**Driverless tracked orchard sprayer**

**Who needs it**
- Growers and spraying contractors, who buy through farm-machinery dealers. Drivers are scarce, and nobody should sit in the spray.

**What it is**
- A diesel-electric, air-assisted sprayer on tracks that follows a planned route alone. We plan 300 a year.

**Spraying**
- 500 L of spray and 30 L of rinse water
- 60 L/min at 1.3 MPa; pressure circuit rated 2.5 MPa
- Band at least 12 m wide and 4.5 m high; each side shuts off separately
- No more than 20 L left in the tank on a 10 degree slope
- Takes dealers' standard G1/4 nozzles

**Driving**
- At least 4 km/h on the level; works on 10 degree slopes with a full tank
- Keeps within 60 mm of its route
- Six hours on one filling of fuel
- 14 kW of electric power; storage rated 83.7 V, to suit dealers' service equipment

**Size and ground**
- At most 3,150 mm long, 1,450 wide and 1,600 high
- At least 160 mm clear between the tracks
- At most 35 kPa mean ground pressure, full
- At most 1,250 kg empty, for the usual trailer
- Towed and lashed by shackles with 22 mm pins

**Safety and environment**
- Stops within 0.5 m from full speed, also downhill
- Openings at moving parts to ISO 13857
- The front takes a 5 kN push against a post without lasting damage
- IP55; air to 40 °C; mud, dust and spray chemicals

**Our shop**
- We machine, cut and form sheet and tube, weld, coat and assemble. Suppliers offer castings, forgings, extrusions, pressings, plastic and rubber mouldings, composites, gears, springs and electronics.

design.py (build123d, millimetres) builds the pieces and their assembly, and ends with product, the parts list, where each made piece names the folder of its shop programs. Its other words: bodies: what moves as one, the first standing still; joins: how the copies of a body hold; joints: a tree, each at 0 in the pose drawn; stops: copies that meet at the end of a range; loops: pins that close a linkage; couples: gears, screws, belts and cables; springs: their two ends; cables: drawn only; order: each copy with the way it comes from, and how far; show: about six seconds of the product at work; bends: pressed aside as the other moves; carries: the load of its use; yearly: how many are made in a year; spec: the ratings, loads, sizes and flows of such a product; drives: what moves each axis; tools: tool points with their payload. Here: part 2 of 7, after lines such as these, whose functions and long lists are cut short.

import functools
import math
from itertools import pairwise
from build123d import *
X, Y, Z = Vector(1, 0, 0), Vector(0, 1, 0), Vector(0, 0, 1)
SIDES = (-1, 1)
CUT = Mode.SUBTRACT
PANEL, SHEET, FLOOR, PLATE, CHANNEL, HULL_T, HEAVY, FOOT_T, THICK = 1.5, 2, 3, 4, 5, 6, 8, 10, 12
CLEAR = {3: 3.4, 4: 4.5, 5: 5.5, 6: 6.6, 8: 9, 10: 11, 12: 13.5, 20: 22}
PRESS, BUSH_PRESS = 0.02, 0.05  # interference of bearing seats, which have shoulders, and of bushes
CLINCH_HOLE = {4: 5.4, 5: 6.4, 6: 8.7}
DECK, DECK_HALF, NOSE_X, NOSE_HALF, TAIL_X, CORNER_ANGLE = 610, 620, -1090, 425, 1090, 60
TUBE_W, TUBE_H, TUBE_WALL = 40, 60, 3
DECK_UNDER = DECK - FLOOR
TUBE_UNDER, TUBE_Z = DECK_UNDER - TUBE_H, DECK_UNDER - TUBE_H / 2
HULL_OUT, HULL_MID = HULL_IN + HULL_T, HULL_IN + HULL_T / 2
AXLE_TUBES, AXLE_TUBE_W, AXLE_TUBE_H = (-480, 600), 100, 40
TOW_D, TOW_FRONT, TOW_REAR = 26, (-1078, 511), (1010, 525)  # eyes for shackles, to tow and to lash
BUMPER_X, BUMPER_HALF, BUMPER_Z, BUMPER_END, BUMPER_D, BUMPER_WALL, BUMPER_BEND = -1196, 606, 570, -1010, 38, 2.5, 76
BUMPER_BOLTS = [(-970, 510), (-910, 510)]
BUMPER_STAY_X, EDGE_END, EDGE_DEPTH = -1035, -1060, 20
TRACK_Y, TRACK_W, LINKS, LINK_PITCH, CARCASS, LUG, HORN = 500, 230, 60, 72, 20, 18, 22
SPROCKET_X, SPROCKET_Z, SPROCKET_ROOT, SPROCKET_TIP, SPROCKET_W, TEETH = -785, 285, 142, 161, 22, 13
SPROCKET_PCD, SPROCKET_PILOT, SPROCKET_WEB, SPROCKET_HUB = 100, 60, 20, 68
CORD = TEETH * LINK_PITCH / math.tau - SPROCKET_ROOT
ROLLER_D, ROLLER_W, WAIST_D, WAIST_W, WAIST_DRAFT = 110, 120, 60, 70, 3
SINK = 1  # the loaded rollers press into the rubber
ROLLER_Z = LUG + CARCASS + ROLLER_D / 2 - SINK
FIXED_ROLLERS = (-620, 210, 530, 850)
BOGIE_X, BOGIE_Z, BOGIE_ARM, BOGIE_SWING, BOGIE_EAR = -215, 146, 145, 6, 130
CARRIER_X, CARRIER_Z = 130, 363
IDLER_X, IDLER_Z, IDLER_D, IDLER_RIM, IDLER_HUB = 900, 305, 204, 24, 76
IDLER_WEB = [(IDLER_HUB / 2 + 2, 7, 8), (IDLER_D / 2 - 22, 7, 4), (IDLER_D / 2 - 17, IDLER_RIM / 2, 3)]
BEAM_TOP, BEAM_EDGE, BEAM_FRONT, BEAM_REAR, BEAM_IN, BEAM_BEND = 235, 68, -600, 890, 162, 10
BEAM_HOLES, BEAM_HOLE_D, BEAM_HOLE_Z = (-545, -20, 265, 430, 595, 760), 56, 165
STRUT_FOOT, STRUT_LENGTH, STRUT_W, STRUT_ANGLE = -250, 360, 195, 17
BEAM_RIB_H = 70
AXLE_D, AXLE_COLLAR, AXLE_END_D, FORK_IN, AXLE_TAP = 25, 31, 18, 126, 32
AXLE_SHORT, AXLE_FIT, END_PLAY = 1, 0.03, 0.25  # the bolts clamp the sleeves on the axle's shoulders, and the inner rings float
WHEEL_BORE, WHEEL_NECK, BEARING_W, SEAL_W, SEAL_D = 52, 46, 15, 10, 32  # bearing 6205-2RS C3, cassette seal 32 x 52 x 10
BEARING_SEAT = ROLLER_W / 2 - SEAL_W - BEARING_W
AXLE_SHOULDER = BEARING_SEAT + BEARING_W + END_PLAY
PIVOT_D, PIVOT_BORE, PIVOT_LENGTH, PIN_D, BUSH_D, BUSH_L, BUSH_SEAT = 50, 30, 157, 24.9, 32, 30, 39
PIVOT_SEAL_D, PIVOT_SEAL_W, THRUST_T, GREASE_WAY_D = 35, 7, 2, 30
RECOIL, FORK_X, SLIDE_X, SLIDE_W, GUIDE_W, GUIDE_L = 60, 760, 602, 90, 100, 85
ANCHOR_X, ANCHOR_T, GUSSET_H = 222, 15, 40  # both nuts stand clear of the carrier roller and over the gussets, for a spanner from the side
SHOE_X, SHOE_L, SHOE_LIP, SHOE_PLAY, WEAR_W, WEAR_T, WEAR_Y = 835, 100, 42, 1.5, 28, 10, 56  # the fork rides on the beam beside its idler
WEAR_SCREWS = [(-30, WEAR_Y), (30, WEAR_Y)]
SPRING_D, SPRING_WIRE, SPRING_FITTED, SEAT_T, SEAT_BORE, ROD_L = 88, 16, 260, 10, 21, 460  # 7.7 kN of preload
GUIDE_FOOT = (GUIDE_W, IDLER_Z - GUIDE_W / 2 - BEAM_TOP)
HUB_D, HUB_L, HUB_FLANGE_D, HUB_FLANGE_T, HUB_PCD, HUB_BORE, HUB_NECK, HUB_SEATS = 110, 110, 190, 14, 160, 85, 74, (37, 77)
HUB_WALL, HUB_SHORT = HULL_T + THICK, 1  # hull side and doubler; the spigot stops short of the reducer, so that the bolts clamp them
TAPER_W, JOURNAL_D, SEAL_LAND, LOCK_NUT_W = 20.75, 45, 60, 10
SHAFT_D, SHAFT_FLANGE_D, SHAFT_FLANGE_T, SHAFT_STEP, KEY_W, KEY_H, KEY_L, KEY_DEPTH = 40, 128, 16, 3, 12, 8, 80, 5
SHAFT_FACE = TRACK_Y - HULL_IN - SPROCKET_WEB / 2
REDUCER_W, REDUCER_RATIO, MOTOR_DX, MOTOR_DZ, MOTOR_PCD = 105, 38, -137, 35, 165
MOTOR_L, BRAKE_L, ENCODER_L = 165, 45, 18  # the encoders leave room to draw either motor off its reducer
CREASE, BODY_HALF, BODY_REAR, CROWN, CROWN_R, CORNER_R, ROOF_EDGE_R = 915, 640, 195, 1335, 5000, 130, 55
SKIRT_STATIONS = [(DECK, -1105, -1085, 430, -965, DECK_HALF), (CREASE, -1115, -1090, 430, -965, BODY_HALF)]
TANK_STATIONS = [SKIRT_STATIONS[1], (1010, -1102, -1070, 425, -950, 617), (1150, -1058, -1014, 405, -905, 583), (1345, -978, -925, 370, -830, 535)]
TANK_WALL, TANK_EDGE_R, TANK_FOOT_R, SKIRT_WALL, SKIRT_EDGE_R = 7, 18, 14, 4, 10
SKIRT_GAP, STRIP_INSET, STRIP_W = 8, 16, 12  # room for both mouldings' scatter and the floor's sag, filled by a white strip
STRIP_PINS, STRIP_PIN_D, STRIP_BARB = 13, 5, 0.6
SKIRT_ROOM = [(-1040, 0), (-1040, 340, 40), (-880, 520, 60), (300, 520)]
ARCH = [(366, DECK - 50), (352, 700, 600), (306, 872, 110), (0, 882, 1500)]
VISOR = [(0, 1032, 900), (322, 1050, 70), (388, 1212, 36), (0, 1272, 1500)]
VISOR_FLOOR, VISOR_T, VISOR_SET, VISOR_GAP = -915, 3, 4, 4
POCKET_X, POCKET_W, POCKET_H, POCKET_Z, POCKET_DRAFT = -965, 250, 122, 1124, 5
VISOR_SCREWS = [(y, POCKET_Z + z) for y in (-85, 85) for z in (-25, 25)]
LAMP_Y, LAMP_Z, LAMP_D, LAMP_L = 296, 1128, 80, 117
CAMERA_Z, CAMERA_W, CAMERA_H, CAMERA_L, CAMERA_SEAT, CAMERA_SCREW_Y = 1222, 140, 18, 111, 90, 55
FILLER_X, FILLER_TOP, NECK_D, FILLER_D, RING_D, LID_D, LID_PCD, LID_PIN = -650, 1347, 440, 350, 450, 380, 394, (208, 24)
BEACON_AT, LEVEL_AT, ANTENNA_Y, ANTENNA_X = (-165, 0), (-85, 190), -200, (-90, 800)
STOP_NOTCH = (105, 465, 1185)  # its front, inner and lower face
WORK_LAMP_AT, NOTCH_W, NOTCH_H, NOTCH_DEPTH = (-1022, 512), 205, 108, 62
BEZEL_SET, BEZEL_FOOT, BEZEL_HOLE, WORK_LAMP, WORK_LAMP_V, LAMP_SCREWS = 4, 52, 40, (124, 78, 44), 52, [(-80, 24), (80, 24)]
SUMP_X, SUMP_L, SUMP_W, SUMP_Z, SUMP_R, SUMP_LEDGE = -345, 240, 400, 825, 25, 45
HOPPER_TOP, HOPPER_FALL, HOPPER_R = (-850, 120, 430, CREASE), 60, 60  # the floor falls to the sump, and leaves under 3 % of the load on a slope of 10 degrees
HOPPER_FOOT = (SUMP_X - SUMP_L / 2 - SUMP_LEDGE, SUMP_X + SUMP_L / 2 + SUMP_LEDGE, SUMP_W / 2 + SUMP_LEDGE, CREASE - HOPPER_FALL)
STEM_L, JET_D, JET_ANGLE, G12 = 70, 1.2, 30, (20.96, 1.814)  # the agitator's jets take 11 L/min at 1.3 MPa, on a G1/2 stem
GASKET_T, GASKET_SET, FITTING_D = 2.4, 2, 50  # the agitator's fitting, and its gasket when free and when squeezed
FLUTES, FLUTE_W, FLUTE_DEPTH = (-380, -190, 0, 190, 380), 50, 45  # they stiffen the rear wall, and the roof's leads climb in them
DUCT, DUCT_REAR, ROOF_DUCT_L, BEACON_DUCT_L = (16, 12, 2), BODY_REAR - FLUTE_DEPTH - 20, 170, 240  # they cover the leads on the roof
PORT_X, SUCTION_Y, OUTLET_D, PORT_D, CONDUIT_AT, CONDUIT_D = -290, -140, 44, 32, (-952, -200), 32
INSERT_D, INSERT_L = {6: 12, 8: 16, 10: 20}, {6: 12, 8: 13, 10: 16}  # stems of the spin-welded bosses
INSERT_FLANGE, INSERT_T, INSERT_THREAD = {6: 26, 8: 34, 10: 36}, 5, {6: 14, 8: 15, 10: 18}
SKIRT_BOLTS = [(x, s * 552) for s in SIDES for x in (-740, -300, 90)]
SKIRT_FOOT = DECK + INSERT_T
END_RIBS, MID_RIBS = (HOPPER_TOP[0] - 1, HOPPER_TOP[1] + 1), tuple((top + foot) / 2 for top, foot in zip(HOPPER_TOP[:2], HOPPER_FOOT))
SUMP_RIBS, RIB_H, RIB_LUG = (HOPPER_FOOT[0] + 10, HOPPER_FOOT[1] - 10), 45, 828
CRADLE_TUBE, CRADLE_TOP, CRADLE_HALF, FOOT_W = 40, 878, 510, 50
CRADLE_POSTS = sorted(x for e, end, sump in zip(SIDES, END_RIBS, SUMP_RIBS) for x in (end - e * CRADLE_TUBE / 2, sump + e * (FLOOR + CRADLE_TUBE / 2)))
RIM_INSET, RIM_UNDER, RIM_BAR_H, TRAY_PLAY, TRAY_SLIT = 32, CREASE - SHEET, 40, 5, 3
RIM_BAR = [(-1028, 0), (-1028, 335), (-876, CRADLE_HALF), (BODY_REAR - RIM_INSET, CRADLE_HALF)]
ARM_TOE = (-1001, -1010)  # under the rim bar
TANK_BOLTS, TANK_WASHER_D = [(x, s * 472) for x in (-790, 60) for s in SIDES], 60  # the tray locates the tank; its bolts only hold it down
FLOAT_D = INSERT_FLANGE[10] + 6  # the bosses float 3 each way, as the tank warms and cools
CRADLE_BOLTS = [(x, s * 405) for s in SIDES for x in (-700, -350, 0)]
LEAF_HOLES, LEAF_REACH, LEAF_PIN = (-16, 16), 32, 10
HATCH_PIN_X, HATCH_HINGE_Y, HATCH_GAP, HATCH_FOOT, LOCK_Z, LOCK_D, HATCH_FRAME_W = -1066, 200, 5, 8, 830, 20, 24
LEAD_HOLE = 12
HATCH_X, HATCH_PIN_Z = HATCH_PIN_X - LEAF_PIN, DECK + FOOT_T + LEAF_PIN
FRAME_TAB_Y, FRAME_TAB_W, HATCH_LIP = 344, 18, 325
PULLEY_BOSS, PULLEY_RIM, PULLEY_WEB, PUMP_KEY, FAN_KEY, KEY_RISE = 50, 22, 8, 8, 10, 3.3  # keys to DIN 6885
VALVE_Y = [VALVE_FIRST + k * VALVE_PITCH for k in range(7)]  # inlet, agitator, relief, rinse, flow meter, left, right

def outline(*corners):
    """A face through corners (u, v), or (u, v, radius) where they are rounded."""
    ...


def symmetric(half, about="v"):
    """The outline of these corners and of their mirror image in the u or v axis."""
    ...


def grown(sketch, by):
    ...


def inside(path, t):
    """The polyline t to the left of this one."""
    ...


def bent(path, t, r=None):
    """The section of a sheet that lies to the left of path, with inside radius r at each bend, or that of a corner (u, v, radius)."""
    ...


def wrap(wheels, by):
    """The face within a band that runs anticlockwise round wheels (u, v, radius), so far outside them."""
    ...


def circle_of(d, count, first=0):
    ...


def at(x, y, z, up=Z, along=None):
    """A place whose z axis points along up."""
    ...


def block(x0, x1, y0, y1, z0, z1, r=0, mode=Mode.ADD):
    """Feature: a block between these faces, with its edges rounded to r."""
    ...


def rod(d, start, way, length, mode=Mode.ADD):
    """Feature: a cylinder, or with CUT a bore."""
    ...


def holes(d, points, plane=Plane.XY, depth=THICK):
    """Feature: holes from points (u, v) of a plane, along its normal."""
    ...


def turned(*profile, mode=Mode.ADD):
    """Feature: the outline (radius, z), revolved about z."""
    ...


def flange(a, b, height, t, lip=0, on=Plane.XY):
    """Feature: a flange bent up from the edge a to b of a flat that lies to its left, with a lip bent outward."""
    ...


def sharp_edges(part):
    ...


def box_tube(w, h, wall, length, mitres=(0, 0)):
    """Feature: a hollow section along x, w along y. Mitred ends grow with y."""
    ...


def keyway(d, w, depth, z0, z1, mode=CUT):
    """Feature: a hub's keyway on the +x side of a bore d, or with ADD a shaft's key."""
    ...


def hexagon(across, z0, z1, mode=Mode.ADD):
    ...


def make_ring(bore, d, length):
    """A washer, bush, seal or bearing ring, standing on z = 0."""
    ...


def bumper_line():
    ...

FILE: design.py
def make_bumper_plate():
    front, half = BUMPER_X + BUMPER_D / 2, BUMPER_HALF - BUMPER_D / 2
    with BuildPart() as plate:
        extrude(symmetric([(front, half, BUMPER_BEND - BUMPER_D / 2), (front + 130, half, 5), (front + 48, half - 140, 40)], "u"), PLATE)
    return plate.part


def make_bumper_arm():
    under = BUMPER_Z - PLATE / 2
    with BuildPart() as arm:
        extrude(outline((BUMPER_X, under), (BUMPER_X, under - 36, 10), (NOSE_X - 12, 478, 40), (-885, 478, 12), (-885, TUBE_UNDER - 4, 12),
                        (NOSE_X - 12, TUBE_UNDER - 4, 10), (NOSE_X - 36, under)), HEAVY)
        holes(BUMPER_D, [(BUMPER_X, BUMPER_Z)])
        holes(CLEAR[12], BUMPER_BOLTS)
        holes(TOW_D, [TOW_FRONT])
    return arm.part


def make_bumper_stay():  # holds an end of the bumper to the deck's corner
    inner, slope = BUMPER_HALF - BUMPER_D / 2 - CHANNEL, math.radians(CORNER_ANGLE)
    corner = NOSE_X + (inner - NOSE_HALF) / math.tan(slope)
    with BuildPart() as stay:
        extrude(bent([(BUMPER_STAY_X - 14, inner), (corner, inner), (corner + 36 * math.cos(slope), inner + 36 * math.sin(slope))], CHANNEL, 8), 15, both=True)
        rod(CLEAR[8], (BUMPER_STAY_X, inner, 0), Y, CHANNEL, CUT)
    return stay.part


def make_safety_edge():
    """It runs round both corners of the bumper, past the tracks' width."""
    start, reach = (EDGE_END, -BUMPER_HALF), BUMPER_D / 2 + EDGE_DEPTH
    with BuildPart() as edge:
        with BuildLine() as line:
            FilletPolyline(start, *bumper_line()[1:3], (EDGE_END, BUMPER_HALF), radius=BUMPER_BEND)
        with BuildSketch(Plane(start, x_dir=Y, z_dir=X)):
            add(symmetric([(-10, 12), (-reach, 10, 9)], "u"))
            Circle(BUMPER_D / 2, mode=CUT)
        sweep(path=line.line)
    return edge.part


# ---------------------------------------------------------------- Running gear

TRACK_WHEELS = [(FIXED_ROLLERS[0], ROLLER_Z, ROLLER_D / 2 - SINK), (FIXED_ROLLERS[-1], ROLLER_Z, ROLLER_D / 2 - SINK), (IDLER_X, IDLER_Z, IDLER_D / 2),
                (CARRIER_X, CARRIER_Z, ROLLER_D / 2), (SPROCKET_X, SPROCKET_Z, SPROCKET_ROOT)]


def make_track_beam():
    half = BEAM_IN / 2 + CHANNEL
    with BuildPart() as beam:
        extrude(Plane.YZ * bent([(half, BEAM_EDGE), (half, BEAM_TOP), (-half, BEAM_TOP), (-half, BEAM_EDGE)], CHANNEL, BEAM_BEND), 1000, both=True)
        extrude(Plane.XZ * outline((BEAM_FRONT, DECK), (BEAM_FRONT, 195, 20), (FIXED_ROLLERS[0] - 42, 110, 20),
                                   (FIXED_ROLLERS[0] - 20, BEAM_EDGE - 1), (BEAM_REAR - 18, BEAM_EDGE - 1),
                                   (BEAM_REAR, 100, 20), (BEAM_REAR, DECK)), TRACK_W, both=True, mode=Mode.INTERSECT)
        with BuildSketch(Plane.XY.offset(BEAM_TOP)):  # the idler dips through the top
            with Locations((BEAM_REAR, 0)):
                SlotOverall(2 * (BEAM_REAR - FORK_X + 20), IDLER_RIM + 16)
        extrude(amount=-CHANNEL, mode=CUT)
        holes(GREASE_WAY_D, [(BOGIE_X, 0)], Plane.XY.offset(BEAM_TOP - CHANNEL))  # over the pivot's nipple
        through = Plane.XZ.offset(-half)
        holes(BEAM_HOLE_D, [(x, BEAM_HOLE_Z) for x in BEAM_HOLES if abs(x - AXLE_TUBES[1]) > AXLE_TUBE_W and abs(x - AXLE_TUBES[0]) > AXLE_TUBE_W],
              through, 2 * half)
        holes(BEAM_HOLE_D, [(x, BEAM_HOLE_Z) for x in BEAM_HOLES], Plane.XZ, half)
        holes(CLEAR[12], [(x, ROLLER_Z) for x in FIXED_ROLLERS] + [(BOGIE_X, BOGIE_Z)], through, 2 * half)
    return beam.part


def make_right_track_beam():
    with BuildPart() as beam:
        mirror(make_track_beam(), Plane.XZ)
    return beam.part


def make_beam_rib():  # it leads an axle tube's bending into the whole channel
    half = BEAM_IN / 2
    with BuildPart() as rib:
        extrude(symmetric([(half, -BEAM_RIB_H), (half, -BEAM_BEND - 2), (half - BEAM_BEND - 2, 0)]), HULL_T / 2, both=True)
    return rib.part


def make_drive_strut():
    with BuildPart() as strut:
        extrude(outline((0, 0), (STRUT_LENGTH, 0), (STRUT_LENGTH, STRUT_W, 30), (0, STRUT_W)), HEAVY)
    return strut.part


def make_carrier_plate():
    foot, anchor = BEAM_TOP - CARRIER_Z, ANCHOR_X + ANCHOR_T - CARRIER_X
    with BuildPart() as plate:  # its foot runs on as a gusset of the anchor plate
        extrude(outline((-165, foot), (anchor + 30, foot), (anchor, foot + GUSSET_H), (56, foot + GUSSET_H, 12), (36, 28, 26), (-150, 28, 20)), HEAVY)
        holes(CLEAR[12], [(0, 0)])
    return plate.part


def make_anchor_plate():
    foot = BEAM_TOP - IDLER_Z
    with BuildPart() as plate:
        extrude(symmetric([(FORK_IN / 2, foot), (FORK_IN / 2, foot + GUSSET_H), (28, 30, 16)]), ANCHOR_T)
        holes(CLEAR[20], [(0, 0)], depth=ANCHOR_T)
    return plate.part


def make_guide():
    with BuildPart() as guide:
        box_tube(GUIDE_W, GUIDE_W, PLATE, GUIDE_L)
    return guide.part


def make_guide_foot():
    with BuildPart() as foot:
        box_tube(*GUIDE_FOOT, TUBE_WALL, GUIDE_L)
    return foot.part


def make_slide():
    with BuildPart() as slide:
        box_tube(SLIDE_W, SLIDE_W, PLATE, FORK_X - SLIDE_X)
    return slide.part


def make_slide_end():
    with BuildPart() as end:
        with BuildSketch():
            RectangleRounded(SLIDE_W - 2, SLIDE_W - 2, 8)
            Circle(CLEAR[20] / 2, mode=CUT)
        extrude(amount=THICK)
    return end.part


def make_fork_base():
    with BuildPart() as base:
        with BuildSketch():
            RectangleRounded(FORK_IN, GUIDE_W + 6, 4)
            Circle(21, mode=CUT)
        extrude(amount=THICK)
    return base.part


def make_fork_arm():
    base, sole, shoe = FORK_X - IDLER_X - 6, BEAM_TOP + WEAR_T + HULL_T - IDLER_Z, SHOE_X - IDLER_X
    with BuildPart() as arm:
        extrude(outline((base, 38, 4), (base, -38, 4), (shoe - SHOE_L / 2, sole), (shoe + SHOE_L / 2, sole), (28, -26, 22), (28, 26, 22)), HEAVY)
        holes(CLEAR[12], [(0, 0)])
    return arm.part


def make_fork_shoe():  # its lip straddles the beam, and takes the idler's side load
    lip = BEAM_IN / 2 + CHANNEL + SHOE_PLAY
    with BuildPart() as shoe:
        extrude(Plane.YZ * bent([(WEAR_Y - WEAR_W / 2, 0), (lip, 0), (lip, -SHOE_LIP)], HULL_T, 10), SHOE_L / 2, both=True)
        holes(CLEAR[6], WEAR_SCREWS)
    return shoe.part


def make_wear_plate():
    with BuildPart() as plate:
        block(-SHOE_L / 2, SHOE_L / 2, WEAR_Y - WEAR_W / 2, WEAR_Y + WEAR_W / 2, -WEAR_T, 0)
        holes(6, WEAR_SCREWS, Plane.XY.offset(-WEAR_T))
    return plate.part


def make_recoil_spring():
    return make_ring(SPRING_D - 2 * SPRING_WIRE, SPRING_D, SPRING_FITTED)


def make_spring_seat():
    r, pilot = SPRING_D / 2, SPRING_D / 2 - SPRING_WIRE - 1
    with BuildPart() as seat:
        turned((SEAT_BORE / 2, 0), (r, 0), (r, SEAT_T), (pilot, SEAT_T), (pilot, SEAT_T + 14), (pilot - 1, SEAT_T + 15), (SEAT_BORE / 2, SEAT_T + 15))
    return seat.part


def wheel_bore():
    """Feature: two seats for bearing and seal, each with its lead-in and shoulder."""
    seat, end = (WHEEL_BORE - PRESS) / 2, ROLLER_W / 2
    half = [(WHEEL_NECK / 2, BEARING_SEAT), (seat, BEARING_SEAT), (seat, end - 1), (seat + 1, end), (0, end)]
    revolve(Plane.XZ * symmetric(half, "u"), Axis.Z, mode=CUT)


def make_roller():
    r, end = ROLLER_D / 2, ROLLER_W / 2
    with BuildPart() as roller:  # the waist clears the track's guide horns
        revolve(Plane.XZ * symmetric([(0, end), (r - 2, end), (r, end - 2), (r, WAIST_W / 2), (WAIST_D / 2, WAIST_W / 2 - WAIST_DRAFT, 4)], "u"), Axis.Z)
        wheel_bore()
    return roller.part


def make_idler():
    r, hub, rim = IDLER_D / 2, IDLER_HUB / 2, IDLER_RIM / 2
    with BuildPart() as idler:
        revolve(Plane.XZ * symmetric([(0, ROLLER_W / 2), (hub, ROLLER_W / 2), *IDLER_WEB, (r, rim)], "u"), Axis.Z)
        wheel_bore()
    return idler.part


def axle_end(end, d):
    """The outline of an end that is tapped M12 and chamfered."""
    return [(0, end - AXLE_TAP), (6, end - AXLE_TAP), (6, end), (d / 2 - 1, end), (d / 2, end - 1)]


def make_axle(length):
    """The bearings slide on its journals, between the collar and the sleeves."""
    stub, journal, collar = AXLE_END_D - 0.1, (AXLE_D - AXLE_FIT) / 2, BEARING_SEAT - 2 * END_PLAY
    with BuildPart() as axle:
        revolve(Plane.XZ * symmetric([*axle_end(length / 2, stub), (stub / 2, AXLE_SHOULDER), (journal - 0.5, AXLE_SHOULDER), (journal, AXLE_SHOULDER - 0.5),
                                      (journal, collar), (AXLE_COLLAR / 2, collar)], "u"), Axis.Z)
    return axle.part


def make_long_axle():
    return make_axle(BEAM_IN - AXLE_SHORT)


def make_short_axle():
    return make_axle(FORK_IN - AXLE_SHORT)


def make_sleeve(width):
    """Between an axle's shoulder and the cheek; it carries the inner half of the seal."""
    bore, r, length = AXLE_END_D / 2, SEAL_D / 2, width / 2 - AXLE_SHOULDER
    with BuildPart() as sleeve:
        turned((bore + 0.5, 0), (r - 0.5, 0), (r, 1), (r, length), (bore, length), (bore, 0.5))
    return sleeve.part


def make_long_sleeve():
    return make_sleeve(BEAM_IN)


def make_short_sleeve():
    return make_sleeve(FORK_IN)


def make_pivot_pin():
    with BuildPart() as pin:
        revolve(Plane.XZ * symmetric(axle_end(BEAM_IN / 2, PIN_D), "u"), Axis.Z)
    return pin.part


def make_rocker():  # its ears stop against the beam's top
    swing, drop = math.radians(BOGIE_SWING), ROLLER_Z - BOGIE_Z
    ear = (BEAM_TOP - CHANNEL - BOGIE_Z - BOGIE_EAR * math.sin(swing)) / math.cos(swing)
    with BuildPart() as rocker:
        extrude(symmetric([(60, drop + 8, 60), (BOGIE_ARM + 34, drop - 26, 20), (BOGIE_EAR, ear), (BOGIE_EAR - 25, ear, 8), (60, 44, 40)]), HEAVY)
        holes(PIVOT_D + 0.4, [(0, 0)])
        holes(CLEAR[12], [(s * BOGIE_ARM, drop) for s in SIDES])
    return rocker.part


def make_pivot_tube():  # bored through after welding; the bushes are pressed in flush with the seals' shoulders
    end, seat, mouth = PIVOT_LENGTH / 2, (BUSH_D - BUSH_PRESS) / 2, (PIVOT_SEAL_D - BUSH_PRESS) / 2
    shoulder = end - BUSH_SEAT + BUSH_L
    with BuildPart() as tube:
        revolve(Plane.XZ * symmetric([(seat, shoulder - 0.5), (seat + 0.5, shoulder), (mouth, shoulder), (mouth, end - 0.5), (mouth + 0.5, end),
                                      (PIVOT_D / 2 - 1, end), (PIVOT_D / 2, end - 1)], "u"), Axis.Z)
        rod(6, (0, 0, 0), Y, PIVOT_D, CUT)
    return tube.part


def make_grease_nipple():
    with BuildPart() as nipple:
        turned((0, -6), (3, -6), (3, 2), (2.4, 6), (3.25, 8, 1), (2, 10), (0, 10))
        hexagon(7, 0, 3)
    return nipple.part


def make_track():
    """Lugs and guide horns stand on the steel links; the sprocket's teeth enter the windows between them."""
    cords = wrap(TRACK_WHEELS, CORD).wire()
    way = 1 if cords.position_at(0).sub(Vector(0, SPROCKET_Z)).cross(cords.tangent_at(0)).Z > 0 else -1
    start = cords.param_at_point((SPROCKET_X - SPROCKET_ROOT - CORD, SPROCKET_Z, 0))
    halves = [(start + k / (2 * LINKS)) % 1 for k in range(2 * LINKS)]
    stations = [Plane(cords.position_at(u), x_dir=cords.tangent_at(u) * way, z_dir=Z) for u in halves]
    back, half = CORD - CARCASS, TRACK_W / 2
    lug = symmetric([(21, back + 5), (11, back - LUG - 2)])
    horn = symmetric([(15, CORD - 4), (7, CORD + HORN)])
    window = symmetric([(21, CORD + 6), (16, back - 1)])
    with BuildPart() as track:
        extrude(wrap(TRACK_WHEELS, CARCASS) - wrap(TRACK_WHEELS, 0), half, both=True)
        add([Solid.extrude((link.offset(z) * shape).face(), Z * w) for link in stations[1::2]
             for shape, z, w in ((lug, -half, half - 16), (lug, 16, half - 16), (horn, -30, 15), (horn, 15, 15))])
        add([Solid.extrude((gap.offset(-13) * window).face(), Z * 26) for gap in stations[::2]], mode=CUT)
        extrude(wrap(TRACK_WHEELS, CARCASS + LUG), TRACK_W, both=True, mode=Mode.INTERSECT)
    return track.part


def sprocket_blank():
    half = SPROCKET_W / 2
    with BuildPart() as sprocket:
        with BuildSketch() as wheel:
            Circle(SPROCKET_ROOT)
            with PolarLocations(0, TEETH, 180):
                add(symmetric([(SPROCKET_ROOT - 6, 20), (SPROCKET_TIP, 8, 5)], "u"))
            fillet(wheel.vertices().filter_by(lambda v: abs(Vector(v).length - SPROCKET_ROOT) < 0.01 and abs(v.Y) > 1), 6)
        extrude(amount=half, both=True, taper=2)
        for s in SIDES:  # dished web, and the faces that are bolted
            turned((0, s * (half + 1)), (0, s * SPROCKET_WEB / 2), (SPROCKET_HUB, s * SPROCKET_WEB / 2),
                   (SPROCKET_HUB + 5, s * 6, 4), (SPROCKET_ROOT - 26, s * 6, 4),
                   (SPROCKET_ROOT - 18, s * (half + 1)), mode=CUT)
    return sprocket.part


def make_sprocket():
    half, face, pilot = SPROCKET_W / 2, SPROCKET_WEB / 2, SPROCKET_PILOT / 2
    with BuildPart() as sprocket:
        add(sprocket_blank())
        revolve(Plane.XZ * symmetric([(pilot, face - 1.5), (pilot + 1.5, face), (0, face)], "u"), Axis.Z, mode=CUT)
        holes(CLEAR[12], circle_of(SPROCKET_PCD, 6), Plane.XY.offset(-half), SPROCKET_W)
    return sprocket.part


def make_hub_housing():
    r, bore, back = HUB_D / 2, (HUB_BORE - PRESS) / 2, HUB_WALL + HUB_FLANGE_T
    with BuildPart() as hub:
        turned((bore + 1, HUB_SHORT), (r - 1, HUB_SHORT), (r, HUB_SHORT + 1), (r, HUB_WALL), (HUB_FLANGE_D / 2, HUB_WALL), (HUB_FLANGE_D / 2, back),
               (r + 2, back, 6), (r, HUB_L), (bore + 1, HUB_L), (bore, HUB_L - 1),
               (bore, HUB_SEATS[1]), (HUB_NECK / 2, HUB_SEATS[1]), (HUB_NECK / 2, HUB_SEATS[0]), (bore, HUB_SEATS[0]), (bore, HUB_SHORT + 1))
        holes(CLEAR[12], circle_of(HUB_PCD, 6), depth=back)
    return hub.part


def make_sprocket_shaft():  # thread M45 x 1.5 for a KM9 nut; keyway to DIN 6885
    end, shoulder, back, tip = 2 - REDUCER_W, HUB_SEATS[1] + TAPER_W, SHAFT_FACE - SHAFT_FLANGE_T, SHAFT_FACE + SPROCKET_WEB - 2
    r, journal, land, pilot = SHAFT_D / 2, (JOURNAL_D + PRESS) / 2, SEAL_LAND / 2, SPROCKET_PILOT / 2 - 0.03
    with BuildPart() as shaft:
        turned((0, end), (r - 1, end), (r, end + 1), (r, SHAFT_STEP), (journal - 1, SHAFT_STEP), (journal, SHAFT_STEP + 1),
               (journal, shoulder), (land - 1, shoulder), (land, shoulder + 2),
               (land, back, 3), (SHAFT_FLANGE_D / 2, back), (SHAFT_FLANGE_D / 2, SHAFT_FACE), (pilot, SHAFT_FACE), (pilot, tip - 1), (pilot - 1, tip), (0, tip))
        holes(12, circle_of(SPROCKET_PCD, 6), Plane.XY.offset(back), SHAFT_FLANGE_T)
        with BuildSketch(Plane((r - KEY_DEPTH, 0, -REDUCER_W / 2), x_dir=Z, z_dir=X)):
            SlotOverall(KEY_L, KEY_W)
        extrude(amount=KEY_H, mode=CUT)
    return shaft.part


def make_key():
    with BuildPart() as key:
        with BuildSketch():
            SlotOverall(KEY_L, KEY_W)
        extrude(amount=KEY_H)
    return key.part


def make_bearing_cup():
    with BuildPart() as cup:
        turned((34, 0), (HUB_BORE / 2, 0), (HUB_BORE / 2, 16), (39, 16))
    return cup.part


def make_bearing_cone():
    with BuildPart() as cone:
        turned((JOURNAL_D / 2, 1.75), (34.45, 1.75), (38.9, 16), (32, TAPER_W), (JOURNAL_D / 2, TAPER_W))
    return cone.part


def make_lock_nut():
    with BuildPart() as nut:
        with BuildSketch():
            Circle(32.5)
            Circle(JOURNAL_D / 2, mode=CUT)
            with PolarLocations(32.5, 4):
                Rectangle(5, 6, mode=CUT)
        extrude(amount=LOCK_NUT_W)
    return nut.part


def make_reducer():
    """Alike on both faces, so that it serves either side."""
    half, wheels = REDUCER_W / 2, [(MOTOR_DX, MOTOR_DZ, 53), (0, 0, 89)]
    with BuildPart() as case:
        extrude(outline((-222, -50, 20), (-70, -94, 40), (97, -94, 55), (97, 120, 60), (-222, 120, 20)), half, both=True)
        extrude(wrap(wheels, 0), half - 22, both=True, mode=CUT)
        holes(60.2, [(0, 0)], Plane.XY.offset(-half), REDUCER_W)
        holes(45.2, [(MOTOR_DX, MOTOR_DZ)], Plane.XY.offset(-half), REDUCER_W)
        for z in (-half, half - 20):
            holes(12, circle_of(HUB_PCD, 6), Plane.XY.offset(z), 20)
            holes(10, circle_of(MOTOR_PCD, 4, 45), Plane((MOTOR_DX, MOTOR_DZ, z)), 20)
        rod(22, (-150, 120, 0), Y, 4)
    return case.part


def make_reducer_shaft(bore, d, wheel, key):
    half = REDUCER_W / 2 - 1
    with BuildPart() as shaft:
        revolve(Plane.XZ * symmetric([(bore / 2, half), (d / 2, half), (d / 2, 30), (d / 2 + 3, 30), (d / 2 + 3, 20), (wheel / 2, 20)], "u"), Axis.Z)
        keyway(bore, key, KEY_RISE, -half, half)
    return shaft.part


def ribbed_case(d, z0, z1, bore, shaft):
    """Feature: a motor's finned case, with the room of its rotor."""
    with BuildSketch(Plane.XY.offset(z0)) as fins:
        Circle(d / 2 - 8)
        with PolarLocations(d / 2 - 5, 20, 9):
            Rectangle(10, 5)
    extrude(fins.sketch, z1 - z0)
    rod(bore + 1, (0, 0, z0 + 20), Z, z1 - z0 - 40, CUT)
    rod(shaft + 0.2, (0, 0, z0 - 30), Z, z1 - z0 + 60, CUT)


def make_travel_motor():
    with BuildPart() as motor:
        with BuildSketch():
            RectangleRounded(150, 150, 14)
        extrude(amount=-12)
        holes(CLEAR[10], circle_of(MOTOR_PCD, 4, 45), Plane.XY.offset(-12))
        block(55, 105, -35, 35, -140, -70, 5)  # terminal box
        ribbed_case(142, -MOTOR_L, -12, 80, 24)
    return motor.part


def make_rotor(d, length, shaft, front, back, key, shoulder=0):
    """A motor's rotor behind z = 0, with its shaft, key, shoulder and tapped end."""
    with BuildPart() as rotor:
        rod(d, (0, 0, -length + 20.5), Z, length - 53)
        rod(shaft, (0, 0, -back), Z, back + front)
        keyway(shaft, key, 3, front - 32, front - 3, Mode.ADD)
        if shoulder:
            rod(shaft + 7, (0, 0, 3.5), Z, shoulder - 3.5)
        rod(8, (0, 0, front), -Z, 22, CUT)
    return rotor.part


RELEASE_X, RELEASE_H = 72, 20


def make_brake():  # its hand release, for towing, points aft: the brake and the drive floor shield it
    with BuildPart() as brake:
        turned((12.1, 0), (62, 0), (62, -BRAKE_L, 6), (12.1, -BRAKE_L), (12.1, -18), (50, -18), (50, -8), (12.1, -8))
        block(56, RELEASE_X + 10, -RELEASE_H, RELEASE_H, 10 - BRAKE_L, -10, 3)  # the switch that holds the stop circuit open while the release is latched
        rod(8, (RELEASE_X, 0, -BRAKE_L / 2), X, 30)
        rod(18, (RELEASE_X + 25, 0, -BRAKE_L / 2), X, 16)
    return brake.part


def make_brake_disc():
    return make_ring(24, 96, 9.4)


def make_encoder():
    with BuildPart() as encoder:
        turned((12.1, 0), (30, 0), (30, -ENCODER_L, 4), (0, -ENCODER_L), (0, -12), (12.1, -12))
    return encoder.part


# ---------------------------------------------------------------- Tank, skirt and visor, rotomoulded and formed


def body_plan(station, inset):
    z, nose, corner_x, corner_y, shoulder_x, half = station
    with BuildSketch() as plan:
        with BuildLine():
            Polyline((corner_x, corner_y), (shoulder_x, half), (BODY_REAR + 100, half), (BODY_REAR + 100, -half), (shoulder_x, -half), (corner_x, -corner_y))
            ThreePointArc((corner_x, -corner_y), (nose, 0), (corner_x, corner_y))
        make_face()
        fillet(plan.vertices().filter_by(lambda v: v.X < 0), CORNER_R)
        if inset:
            offset(amount=-inset)
    return Pos(0, 0, z) * plan.sketch


@functools.cache
def upper_skin(inset):
    """The white body above the crease, so far inside its true face."""
    with BuildPart() as skin:
        loft([body_plan(station, 1.04 * inset) for station in TANK_STATIONS])
        rod(2 * (CROWN_R - inset), (-1500, 0, CROWN - CROWN_R), X, 3000, Mode.INTERSECT)
        fillet(skin.faces().sort_by(Axis.Z)[-1].edges().filter_by(lambda e: e.center().X < BODY_REAR), ROOF_EDGE_R - inset)
    return skin.part


def roof_z(y):
    return CROWN - CROWN_R + math.sqrt(CROWN_R**2 - y**2)


def hopper(fall):
    """Front, rear, half width and height of the floor's hopper, at this share of its fall."""
    return [top + fall * (foot - top) for top, foot in zip(HOPPER_TOP, HOPPER_FOOT)]


def hopper_body(inset):
    (front, rear, half, z), (low_front, low_rear, low_half, low) = hopper(-0.05), HOPPER_FOOT
    with BuildPart() as body:
        extrude(Plane.XZ * outline((front, z + inset), (low_front, low + inset), (low_rear, low + inset), (rear, z + inset)), BODY_HALF, both=True)
        extrude(Plane.YZ * symmetric([(low_half, low + inset), (half, z + inset)]), 1000, both=True, mode=Mode.INTERSECT)
        fillet(body.edges().filter_by(lambda e: e.center().Z < CREASE), HOPPER_R - inset)
    return body.part

@functools.cache
def tank_body(inset):
    """The tank as a solid: its outside, or with the wall as inset the liquid's room."""
    edge, root = TANK_EDGE_R - inset, TANK_EDGE_R + inset
    neck, top = NECK_D / 2, FILLER_TOP
    with BuildPart() as tank:
        add(upper_skin(inset))
        block(-1500, BODY_REAR - inset, -800, 800, CREASE + inset - (not inset), 1500, mode=Mode.INTERSECT)
        fillet(tank.faces().sort_by(Axis.X)[-1].edges().filter_by(lambda e: e.center().Z > CREASE + 20), edge + 10)
        for y in FLUTES:
            block(BODY_REAR - FLUTE_DEPTH - inset, 400, y - FLUTE_W / 2 - inset, y + FLUTE_W / 2 + inset, DECK, 1500, root, CUT)
            fillet(tank.edges(Select.NEW).filter_by(lambda e: e.center().Z > CREASE + 20), edge + 6)
        fillet(tank.faces().sort_by(Axis.Z)[0].edges(), TANK_FOOT_R - inset)
        boss = inside([(neck + 80, top - 40), (neck, top), (0, top)], inset)
        revolve(Plane.XZ.shift_origin((FILLER_X, 0, 0)) * outline((0, boss[0][1]), boss[0], (*boss[1], 40 - inset), boss[2]), Axis((FILLER_X, 0, 0), Z))
        add(hopper_body(inset))
        block(SUMP_X - SUMP_L / 2 + inset, SUMP_X + SUMP_L / 2 - inset, -SUMP_W / 2 + inset, SUMP_W / 2 - inset,
              SUMP_Z + inset, CREASE + 100, SUMP_R - inset)
        fillet(tank.edges(Select.NEW), root)
        with BuildPart(mode=CUT) as recess:
            loft([Plane.YZ.offset(VISOR_FLOOR + inset) * grown(symmetric(VISOR), inset - 3),
                  Plane.YZ.offset(VISOR_FLOOR - 250) * grown(symmetric(VISOR), inset + 3)], ruled=True)
            fillet(recess.faces().sort_by(Axis.X)[-1].edges(), root)
        fillet(tank.edges(Select.NEW), edge)
        for s in SIDES:
            block(STOP_NOTCH[0] - inset, 400, s * (STOP_NOTCH[1] - inset), s * 800, STOP_NOTCH[2] - inset, 1500, 20 + inset, CUT)
            fillet(tank.edges(Select.NEW), edge)
    return tank.part


def on_roof(x, y):
    return at(x, y, roof_z(y), Vector(0, y, roof_z(y) - CROWN + CROWN_R).normalized())


LID_SCREWS = [at(FILLER_X + x, y, FILLER_TOP) for x, y in circle_of(LID_PCD, 6, 30)]
TANK_INSERTS = {
    6: [at(VISOR_FLOOR, y, z, -X) for y, z in VISOR_SCREWS + [(s * CAMERA_SCREW_Y, CAMERA_Z) for s in SIDES]] + LID_SCREWS,
    8: [at(VISOR_FLOOR, s * LAMP_Y, LAMP_Z, -X) for s in SIDES] + [on_roof(*BEACON_AT), on_roof(ANTENNA_X[0], ANTENNA_Y)],
    10: [at(x, y, CREASE, -Z) for x, y in TANK_BOLTS]}
OUTLET_PORT, AGITATOR_PORT, RETURN_PORT, RINSE_PORT = (at(PORT_X, y, SUMP_Z, -Z) for y in (SUCTION_Y, *VALVE_Y[1:4]))
TANK_PORTS = [(OUTLET_D, OUTLET_PORT), *[(PORT_D, port) for port in (AGITATOR_PORT, RETURN_PORT, RINSE_PORT, on_roof(*LEVEL_AT))]]
TANK_HOLES = [(INSERT_D[d], place) for d, places in TANK_INSERTS.items() for place in places] + TANK_PORTS
CONDUIT_TOP = 1058


def make_tank():  # too large for one mould, the white body is parted from its skirt along the crease
    with BuildPart() as tank:
        add(tank_body(0))
        add(tank_body(TANK_WALL), mode=CUT)
        rod(FILLER_D, (FILLER_X, 0, FILLER_TOP), -Z, 2 * TANK_WALL, CUT)
        rod(CONDUIT_D, (*CONDUIT_AT, CREASE), Z, CONDUIT_TOP - CREASE, CUT)
        add([place * Solid.make_cylinder(d / 2, 3 * TANK_WALL, Plane((0, 0, -2 * TANK_WALL))) for d, place in TANK_HOLES], mode=CUT)
    return tank.part


def lamp_place(s):
    """On the deck at the skirt's corner; z points out of the corner, y up."""
    out = Vector(-math.sin(math.radians(CORNER_ANGLE)), s * math.cos(math.radians(CORNER_ANGLE)))
    return at(WORK_LAMP_AT[0], s * WORK_LAMP_AT[1], DECK, out, Z.cross(out))


@functools.cache
def skirt_body(inset):
    with BuildPart() as skirt:
        loft([body_plan(station, inset) for station in SKIRT_STATIONS], ruled=True)
        block(-1500, BODY_REAR - inset, -800, 800, SKIRT_FOOT + inset, CREASE - SKIRT_GAP - inset, mode=Mode.INTERSECT)
        extrude(grown(symmetric(SKIRT_ROOM[1:], "u"), inset), 1000, mode=CUT)
        extrude(Plane.YZ.offset(SKIRT_ROOM[1][0] + 60) * grown(symmetric(ARCH), inset), -200, mode=CUT)
        for s in SIDES:
            with Locations(lamp_place(s)):
                block(-NOTCH_W / 2 - inset, NOTCH_W / 2 + inset, -50, NOTCH_H + inset, -NOTCH_DEPTH - inset, 100, 10 + inset, CUT)
        fillet(sharp_edges(skirt.part), SKIRT_EDGE_R - inset)
    return skirt.part


def make_skirt():
    pins = [(pin.X, pin.Y) for pin in strip_pins()]
    with BuildPart() as skirt:
        add(skirt_body(0))
        add(skirt_body(SKIRT_WALL), mode=CUT)
        holes(INSERT_D[8], SKIRT_BOLTS, Plane.XY.offset(SKIRT_FOOT))
        holes(STRIP_PIN_D, pins, Plane.XY.offset(CREASE - SKIRT_GAP - SKIRT_WALL), SKIRT_WALL)
        for s in SIDES:  # for the work lamps' leads
            holes(LEAD_HOLE, [(0, WORK_LAMP_V)], Plane(lamp_place(s)).offset(-2 * NOTCH_DEPTH), NOTCH_DEPTH + 1)
    return skirt.part


def strip_pins():
    """Evenly along the strip's middle."""
    middle = Wire(body_plan(SKIRT_STATIONS[1], STRIP_INSET + STRIP_W / 2).edges().filter_by(lambda e: e.center().X < BODY_REAR))
    return [middle @ ((k + 0.5) / STRIP_PINS) - Z * SKIRT_GAP for k in range(STRIP_PINS)]


def make_skirt_strip():  # 12 high when free
    pins, r = strip_pins(), STRIP_PIN_D / 2
    with BuildPart() as strip:
        extrude(body_plan(SKIRT_STATIONS[1], STRIP_INSET) - body_plan(SKIRT_STATIONS[1], STRIP_INSET + STRIP_W), SKIRT_GAP, dir=-Z)
        split(bisect_by=Plane.YZ.offset(BODY_REAR - 30), keep=Keep.BOTTOM)
        with Locations(pins):
            Cylinder(r, SKIRT_WALL, align=(Align.CENTER, Align.CENTER, Align.MAX))
        with Locations([pin - Z * SKIRT_WALL for pin in pins]):
            Cone(r - 1, r + STRIP_BARB, 5, align=(Align.CENTER, Align.CENTER, Align.MAX))
    return strip.part


@functools.cache
def visor_body(inset):
    """What lies behind the visor's face, or with its thickness as inset behind its back."""
    floor, depth = POCKET_X - VISOR_T + inset, 200
    flare = 2 * depth * math.tan(math.radians(POCKET_DRAFT))
    with BuildPart() as visor:
        add(upper_skin(VISOR_SET + inset))
        block(-1200, POCKET_X + 30, -420, 420, 1015, 1275, mode=Mode.INTERSECT)
        with BuildPart(mode=CUT) as pocket:
            for x, more in ((floor, 2 * inset), (floor - depth, 2 * inset + flare)):
                with BuildSketch(Plane.YZ.shift_origin((0, 0, POCKET_Z)).offset(x)):
                    RectangleRounded(POCKET_W + more, POCKET_H + more, 25 + more / 2)
            loft(ruled=True)
            fillet(pocket.faces().sort_by(Axis.X)[-1].edges(), 10 + inset)
        fillet(visor.edges(Select.NEW), 9 - inset)
    return visor.part


def visor_openings():
    with BuildSketch() as openings:
        with Locations(*[(s * LAMP_Y, LAMP_Z) for s in SIDES]):
            Circle(LAMP_D / 2 + 2)
        with Locations((0, CAMERA_Z)):
            SlotOverall(CAMERA_W + 4, CAMERA_H + 4)
    return openings.sketch


def make_visor():
    with BuildPart() as visor:
        add(visor_body(0))
        add(visor_body(VISOR_T), mode=CUT)
        extrude(Plane.YZ.offset(VISOR_FLOOR) * (grown(symmetric(VISOR), -VISOR_GAP) - visor_openings()), -300, mode=Mode.INTERSECT)
        holes(CLEAR[6], VISOR_SCREWS, Plane.YZ.offset(POCKET_X - 2 * VISOR_T))
        holes(LEAD_HOLE, [(0, POCKET_Z)], Plane.YZ.offset(POCKET_X - 2 * VISOR_T))
    return visor.part


def make_cable_tube():
    return make_ring(CONDUIT_D - 2 * TUBE_WALL, CONDUIT_D, CONDUIT_TOP - CREASE + 10)


def make_duct(length):
    with BuildPart() as duct:
        box_tube(*DUCT, length)
    return duct.part


def make_roof_duct():
    return make_duct(ROOF_DUCT_L)


def make_beacon_duct():
    return make_duct(BEACON_DUCT_L)


def make_lidar():
    with BuildPart() as lidar:
        block(-100, 100, -36, 36, 0, 5)
        holes(CLEAR[6], [(y, z - POCKET_Z) for y, z in VISOR_SCREWS])
        block(-68, 68, -38, 38, 3, 62, 10)
        block(-56, 56, -26, 26, 55, 66, 4)
    return lidar.part


def make_camera():
    with BuildPart() as camera:
        with BuildSketch():
            SlotOverall(CAMERA_W, CAMERA_H)
        extrude(amount=CAMERA_L)
        screws = [(s * CAMERA_SCREW_Y, 0) for s in SIDES]
        holes(CLEAR[6], screws, depth=CAMERA_L)
        holes(11, screws, Plane.XY.offset(CAMERA_SEAT), CAMERA_L)
        holes(12, [(-25, 0), (25, 0)], Plane.XY.offset(CAMERA_L - 2))
    return camera.part


def make_headlamp():
    r = LAMP_D / 2
    with BuildPart() as lamp:
        turned((0, -12), (4, -12), (4, 0), (12, 0), (12, 45), (r, 70, 12), (r, LAMP_L - 5), (r - 9, LAMP_L, 4), (14, LAMP_L), (10, LAMP_L - 4), (0, LAMP_L - 4))
    return lamp.part


def make_beacon():
    with BuildPart() as beacon:
        turned((0, -12), (4, -12), (4, 0), (46, 0), (46, 22), (43, 24), (42, 110, 16), (0, 110))
    return beacon.part


def make_antenna():
    with BuildPart() as antenna:
        turned((0, -12), (4, -12), (4, 0), (42, 0), (42, 8), (18, 12), (18, 26), (75, 32), (75, 44, 8), (35, 62, 60), (0, 62))
    return antenna.part


def make_level_sensor():
    r = PORT_D / 2
    with BuildPart() as sensor:
        turned((0, -30), (r - 1, -30), (r + 0.5, -TANK_WALL - 0.2), (r, -TANK_WALL - 0.2), (r, 0), (36, 0), (36, 12, 4), (0, 12))
    return sensor.part


def make_lid_ring():
    with BuildPart() as ring:
        turned((172, 0), (RING_D / 2, 0), (RING_D / 2, 10, 6), (180, 10), (180, 6), (172, 6))
        holes(CLEAR[6], circle_of(LID_PCD, 6, 30))
        holes(INSERT_FLANGE[6] + 1, circle_of(LID_PCD, 6, 30), depth=INSERT_T)
        for s in SIDES:
            block(LID_PIN[0] - 12, LID_PIN[0] + 10, s * 36, s * 52, 8, LID_PIN[1] + 10, 3)
        rod(8, (LID_PIN[0], -40, LID_PIN[1]), Y, 80)
    return ring.part


def make_lid():
    r = LID_D / 2
    with BuildPart() as lid:
        turned((0, 22), (r - 30, 14), (r - 30, 10), (r, 10), (r, 22, 6), (60, 28), (56, 38, 4), (0, 38))
        with PolarLocations(0, 6, 30):
            block(50, r - 12, -7, 7, 20, 36, 5)
        block(r - 20, LID_PIN[0], -35, 35, LID_PIN[1] - 8, LID_PIN[1] + 6)
        rod(18, (LID_PIN[0], -35, LID_PIN[1]), Y, 70)
        rod(8.2, (LID_PIN[0], -35, LID_PIN[1]), Y, 70, CUT)
    return lid.part


def make_strainer():
    with BuildPart() as basket:
        turned((179.7, 9.7), (179.7, 6), (171.7, 6), (150, -220), (0, -220), (0, -218), (148, -218), (170, 9.7))
        with PolarLocations(0, 12):
            block(140, 180, -22, 22, -200, -40, mode=CUT)
    return basket.part


def make_weld_fitting(hole, bore, reach=TANK_WALL):
    """A spin-welded hose tail; z points out of the tank, and its stem reaches so far in."""
    with BuildPart() as fitting:
        turned((0, -reach), (hole / 2 - 1, -reach), (hole / 2, 1 - reach), (hole / 2, 0), (hole / 2 + 11, 0),
               (hole / 2 + 11, 8), (bore / 2, 12), (bore / 2, 52), (0, 52))
        rod(0.75 * bore, (0, 0, -reach), Z, reach + 52, CUT)
    return fitting.part


def make_jet(height):
    """A hose tail whose stem ends in the rinse head's jets.."""
    with BuildPart() as jet:
        add(make_weld_fitting(PORT_D, 19))
        turned((7, -TANK_WALL), (11, -TANK_WALL), (11, 30 - height), (15, 24 - height), (15, -height, 6), (0, -height), (0, 4 - height), (7, 4 - height))
        for way in (X, Y):
            rod(5, way * -20 + Z * (14 - height), way, 40, CUT)
    return jet.part


def make_agitator():  # a stainless fitting, clamped through the sump's floor, with a check valve in its stem
    seat, r = -TANK_WALL - GASKET_SET, PORT_D / 2
    with BuildPart() as stem:
        turned((0, -STEM_L), (G12[0] / 2, -STEM_L), (G12[0] / 2, seat - 5), (FITTING_D / 2, seat - 5), (FITTING_D / 2, seat),
               (r, seat), (r, 16), (9.5, 16), (9.5, 52), (0, 52))
        hexagon(36, seat - 14, seat - 5)
        holes(14, [(0, 0)], Plane.XY.offset(-STEM_L), STEM_L + 52)
    return stem.part


def make_agitator_nut():
    with BuildPart() as nut:
        rod(FITTING_D, (0, 0, 0), Z, 3)
        hexagon(41, 3, 11)
        holes(PORT_D, [(0, 0)])
    return nut.part


def make_agitator_head():  # four venturis sweep up the hopper's valleys with 240 W; the head unscrews clear of the rinse pipe
    ways = [X.rotate(Axis.Z, s * JET_ANGLE) * e for s in SIDES for e in SIDES]
    with BuildPart() as head:
        turned((0, -14), (20, -14), (20, 26, 4), (0, 26))
        for way in ways:
            rod(10, Z * 10, way, 32)
            rod(24, Z * 10 + way * 30, way, 65)
        rod(G12[0], (0, 0, 0), -Z, 14, CUT)
        rod(14, (0, 0, 0), Z, 16, CUT)
        for way in ways:
            rod(JET_D, Z * 10, way, 40, CUT)
            rod(15, Z * 10 + way * 36, way, 60, CUT)
            rod(12, way * 46 - Z * 5, Z, 30, CUT)
    return head.part


def make_cradle_foot():
    front, rear, inner, outer = CRADLE_POSTS[0] - 35, CRADLE_POSTS[-1] + 35, HULL_MID - FOOT_W / 2, HULL_MID + FOOT_W / 2
    bolts = [p for p in CRADLE_BOLTS if p[1] > 0]
    lobes = [p for x, y in bolts[::-1] for p in ((x + 35, outer, 10), (x + 15, y + 16, 10), (x - 15, y + 16, 10), (x - 35, outer, 10))]
    with BuildPart() as foot:
        extrude(outline((front, inner, 10), (rear, inner, 10), (rear, outer, 10), *lobes, (front, outer, 10)), FOOT_T)
        holes(10, bolts)
    return foot.part


def make_cradle_post():
    with BuildPart() as post:
        box_tube(CRADLE_TUBE, CRADLE_TUBE, TUBE_WALL, CRADLE_TOP - DECK - FOOT_T)
    return post.part


def make_rib(fall):
    """It follows the tray's underside at this share of the hopper's fall, and has a lug for each post."""
    slope = math.atan2(HOPPER_FALL, HOPPER_TOP[2] - HOPPER_FOOT[2])
    under, (_, _, half, z) = PANEL / math.cos(slope), hopper(fall)
    dip = [(half, z - under), (HOPPER_TOP[2] - (SHEET - under) / math.tan(slope), RIM_UNDER)] if fall else []
    with BuildPart() as rib:
        extrude(symmetric([*dip, (CRADLE_HALF, RIM_UNDER), (CRADLE_HALF, RIM_UNDER - RIM_BAR_H), (HULL_MID + 75, RIM_UNDER - RIB_H, 20),
                           (HULL_MID + 30, RIB_LUG, 10), (HULL_MID - 30, RIB_LUG, 10), (HOPPER_FOOT[2], z - under - RIB_H, 20)]), FLOOR / 2, both=True)
    return rib.part


def make_end_rib():
    return make_rib(0)


def make_middle_rib():
    return make_rib(0.5)


def make_sump_rib():
    return make_rib(1)


def make_rim_bar():  # it joins the ribs' ends and carries the rim round the nose, inside the skirt
    with BuildPart() as bar:
        extrude(bent(RIM_BAR, FLOOR, 10), RIM_BAR_H / 2, both=True)
    return bar.part


def make_nose_arm():  # it stands out from a front post, and the rim bar lies on its toe
    root, ledge = END_RIBS[0] - FLOOR, RIM_UNDER - RIM_BAR_H
    step, toe = ARM_TOE
    with BuildPart() as arm:
        extrude(outline((root, RIB_LUG), (root, RIM_UNDER), (step, RIM_UNDER), (step, ledge), (toe, ledge), (toe, ledge - 14, 5)), FLOOR / 2, both=True)
    return arm.part


def make_tank_rim():  # it reaches out over the skirt, under the tank's walls
    front, rear, half, _ = HOPPER_TOP
    with BuildPart() as rim:
        extrude(body_plan(SKIRT_STATIONS[1], RIM_INSET), SHEET, dir=-Z)
        split(bisect_by=Plane.YZ.offset(BODY_REAR - RIM_INSET), keep=Keep.BOTTOM)
        block(front - 0.3, rear + 0.3, -half - 0.6, half + 0.6, RIM_UNDER, CREASE, mode=CUT)
        holes(FLOAT_D, [*TANK_BOLTS, CONDUIT_AT], Plane.XY.offset(RIM_UNDER))
    return rim.part


def make_tank_tray():
    """Four flaps are bent up from a frame round the sump, to lie under the hopper.."""
    foot, top = ([Vector(front, -half, z), Vector(rear, -half, z), Vector(rear, half, z), Vector(front, half, z)]
                 for front, rear, half, z in (HOPPER_FOOT, HOPPER_TOP))
    front, rear, half, z = HOPPER_FOOT
    room, neck = TANK_EDGE_R + TRAY_PLAY, 2 * TRAY_SLIT
    with BuildPart() as tray:
        block(front + TRAY_SLIT, rear - TRAY_SLIT, TRAY_SLIT - half, half - TRAY_SLIT, z - PANEL, z)
        for a, b, c, d in zip(foot, foot[1:] + foot[:1], top[1:] + top[:1], top):
            along, length = (b - a).normalized(), (b - a).length
            slope, section = Plane(a, x_dir=along, z_dir=along.cross(d - a)), Plane(a, x_dir=along.cross(Z), z_dir=-along)
            tip, left, right = section.to_local_coords(d) * 1.1, slope.to_local_coords(d), slope.to_local_coords(c)
            with BuildPart():
                extrude(section * bent([(tip.X, tip.Y), (0, 0), (-neck, 0)], PANEL), 1000, both=True)
                extrude(slope * outline((TRAY_SLIT, -20), (length - TRAY_SLIT, -20), (length - TRAY_SLIT, neck), (right.X - neck, right.Y),
                                        (left.X + neck, left.Y), (TRAY_SLIT, neck)), 20, both=True, mode=Mode.INTERSECT)
        with BuildSketch(Plane((SUMP_X, 0, z))):
            RectangleRounded(SUMP_L + 2 * room, SUMP_W + 2 * room, SUMP_R + room)
        extrude(amount=-PANEL, mode=CUT)
    return tray.part


# ---------------------------------------------------------------- Nose hatch and work lamps

# The hatch opens until it lies on the bumper
TO_BUMPER = Vector(HATCH_PIN_X - BUMPER_X, HATCH_PIN_Z - BUMPER_Z)
HATCH_SWING = round(89.9 + math.degrees(math.atan2(TO_BUMPER.Y, TO_BUMPER.X) - math.asin((LEAF_PIN + SHEET + BUMPER_D / 2) / TO_BUMPER.length)), 1)
BEZEL_SCREWS = [tuple((lamp_place(s) * Pos(u, 0, -BEZEL_SET - BEZEL_HOLE)).position)[:2] for s in SIDES for u, _ in LAMP_SCREWS]


def make_hatch():
    with BuildPart() as hatch:
        extrude(grown(symmetric(ARCH), -HATCH_GAP), SHEET)
        block(-400, 400, 0, DECK + HATCH_FOOT, 0, SHEET, mode=CUT)
        for s in SIDES:  # its foot swings inward, past hinges and frame
            block(s * (HATCH_HINGE_Y - 29), s * (HATCH_HINGE_Y + 29), 0, HATCH_PIN_Z + HATCH_FOOT, 0, SHEET, mode=CUT)
            block(s * HATCH_LIP, s * 400, 0, HATCH_PIN_Z + 2 * HATCH_FOOT, 0, SHEET, mode=CUT)
        holes(LOCK_D, [(0, LOCK_Z)])
        holes(CLEAR[5], [(s * HATCH_HINGE_Y + y, HATCH_PIN_Z + LEAF_REACH) for s in SIDES for y in LEAF_HOLES])
    return hatch.part


def make_hatch_frame():
    with BuildPart() as frame:
        extrude(grown(symmetric(ARCH), -3) - grown(symmetric([(ARCH[0][0], 0), *ARCH[1:]]), -HATCH_FRAME_W), HULL_T)
        block(-400, 400, 0, DECK, 0, HULL_T, mode=CUT)
        for s in SIDES:
            block(s * FRAME_TAB_Y - FRAME_TAB_W / 2, s * FRAME_TAB_Y + FRAME_TAB_W / 2, DECK_UNDER + 0.5, DECK, 0, HULL_T)
    return frame.part


def make_hinge_block():  # lifts the hinge, so that the hatch swings clear of the deck
    with BuildPart() as packer:
        block(-26, 26, 9, LEAF_REACH + 16, -LEAF_PIN - FOOT_T, -LEAF_PIN)
        holes(CLEAR[5], [(x, LEAF_REACH) for x in LEAF_HOLES], Plane.XY.offset(-LEAF_PIN - FOOT_T))
    return packer.part


def make_hinge_leaf(middle):
    """The pin lies along x; the leaf points to +y, and is screwed on from below."""
    with BuildPart() as leaf:
        block(-26, 26, 9, LEAF_REACH + 10, -LEAF_PIN, 7 - LEAF_PIN)
        for x0, x1 in [(-12, 12)] if middle else [(-26, -12.1), (12.1, 26)]:
            rod(14, (x0, 0, 0), X, x1 - x0)
            block(x0, x1, 0, 12, -7, -2)
        rod(6 + 0.1 * middle, (-26, 0, 0), X, 52, CUT if middle else Mode.ADD)
        holes(5, [(x, LEAF_REACH) for x in LEAF_HOLES], Plane.XY.offset(-LEAF_PIN))
    return leaf.part


def make_lock_barrel():
    with BuildPart() as barrel:
        turned((5.05, 6), (14, 6, 3), (14, 0), (LOCK_D / 2, 0), (LOCK_D / 2, -10), (5.05, -10))
    return barrel.part


def make_lock_plug():
    with BuildPart() as plug:
        turned((0, 8), (7, 8), (7, 6.1), (5, 6.1), (5, -10.1), (0, -10.1))
        block(-3.5, 3.5, -3.5, 3.5, -12.9, -10)
        block(-4, 4, -1, 1, 5, 8, mode=CUT)
        rod(4, (0, 0, -13), Z, 9, CUT)
    return plug.part


def make_lock_cam():
    with BuildPart() as cam:
        block(-9, 9, -9, 20, -13, -10.1)
        block(-9, 9, 16, 20, -13, -SHEET - HULL_T)
        block(-9, 9, 16, 38, -SHEET - HULL_T - 3, -SHEET - HULL_T)
        block(-3.55, 3.55, -3.55, 3.55, -13, -10, mode=CUT)
    return cam.part


def make_lamp_bezel():
    half = NOTCH_W / 2 - 4
    with BuildPart() as bezel:
        extrude(symmetric([(half, 2 * SHEET), (half, NOTCH_H - 4, 8)]), SHEET)
        flange((-half, 2 * SHEET), (half, 2 * SHEET), BEZEL_FOOT, SHEET)
        with BuildSketch(Plane((0, WORK_LAMP_V, 0))):
            RectangleRounded(WORK_LAMP[0] + 2, WORK_LAMP[1] - 2, 7)
        extrude(amount=SHEET, mode=CUT)
        holes(CLEAR[6], LAMP_SCREWS)
        holes(CLINCH_HOLE[6], [(u, BEZEL_HOLE) for u, _ in LAMP_SCREWS], Plane.XZ.offset(-SHEET), SHEET)
    return bezel.part
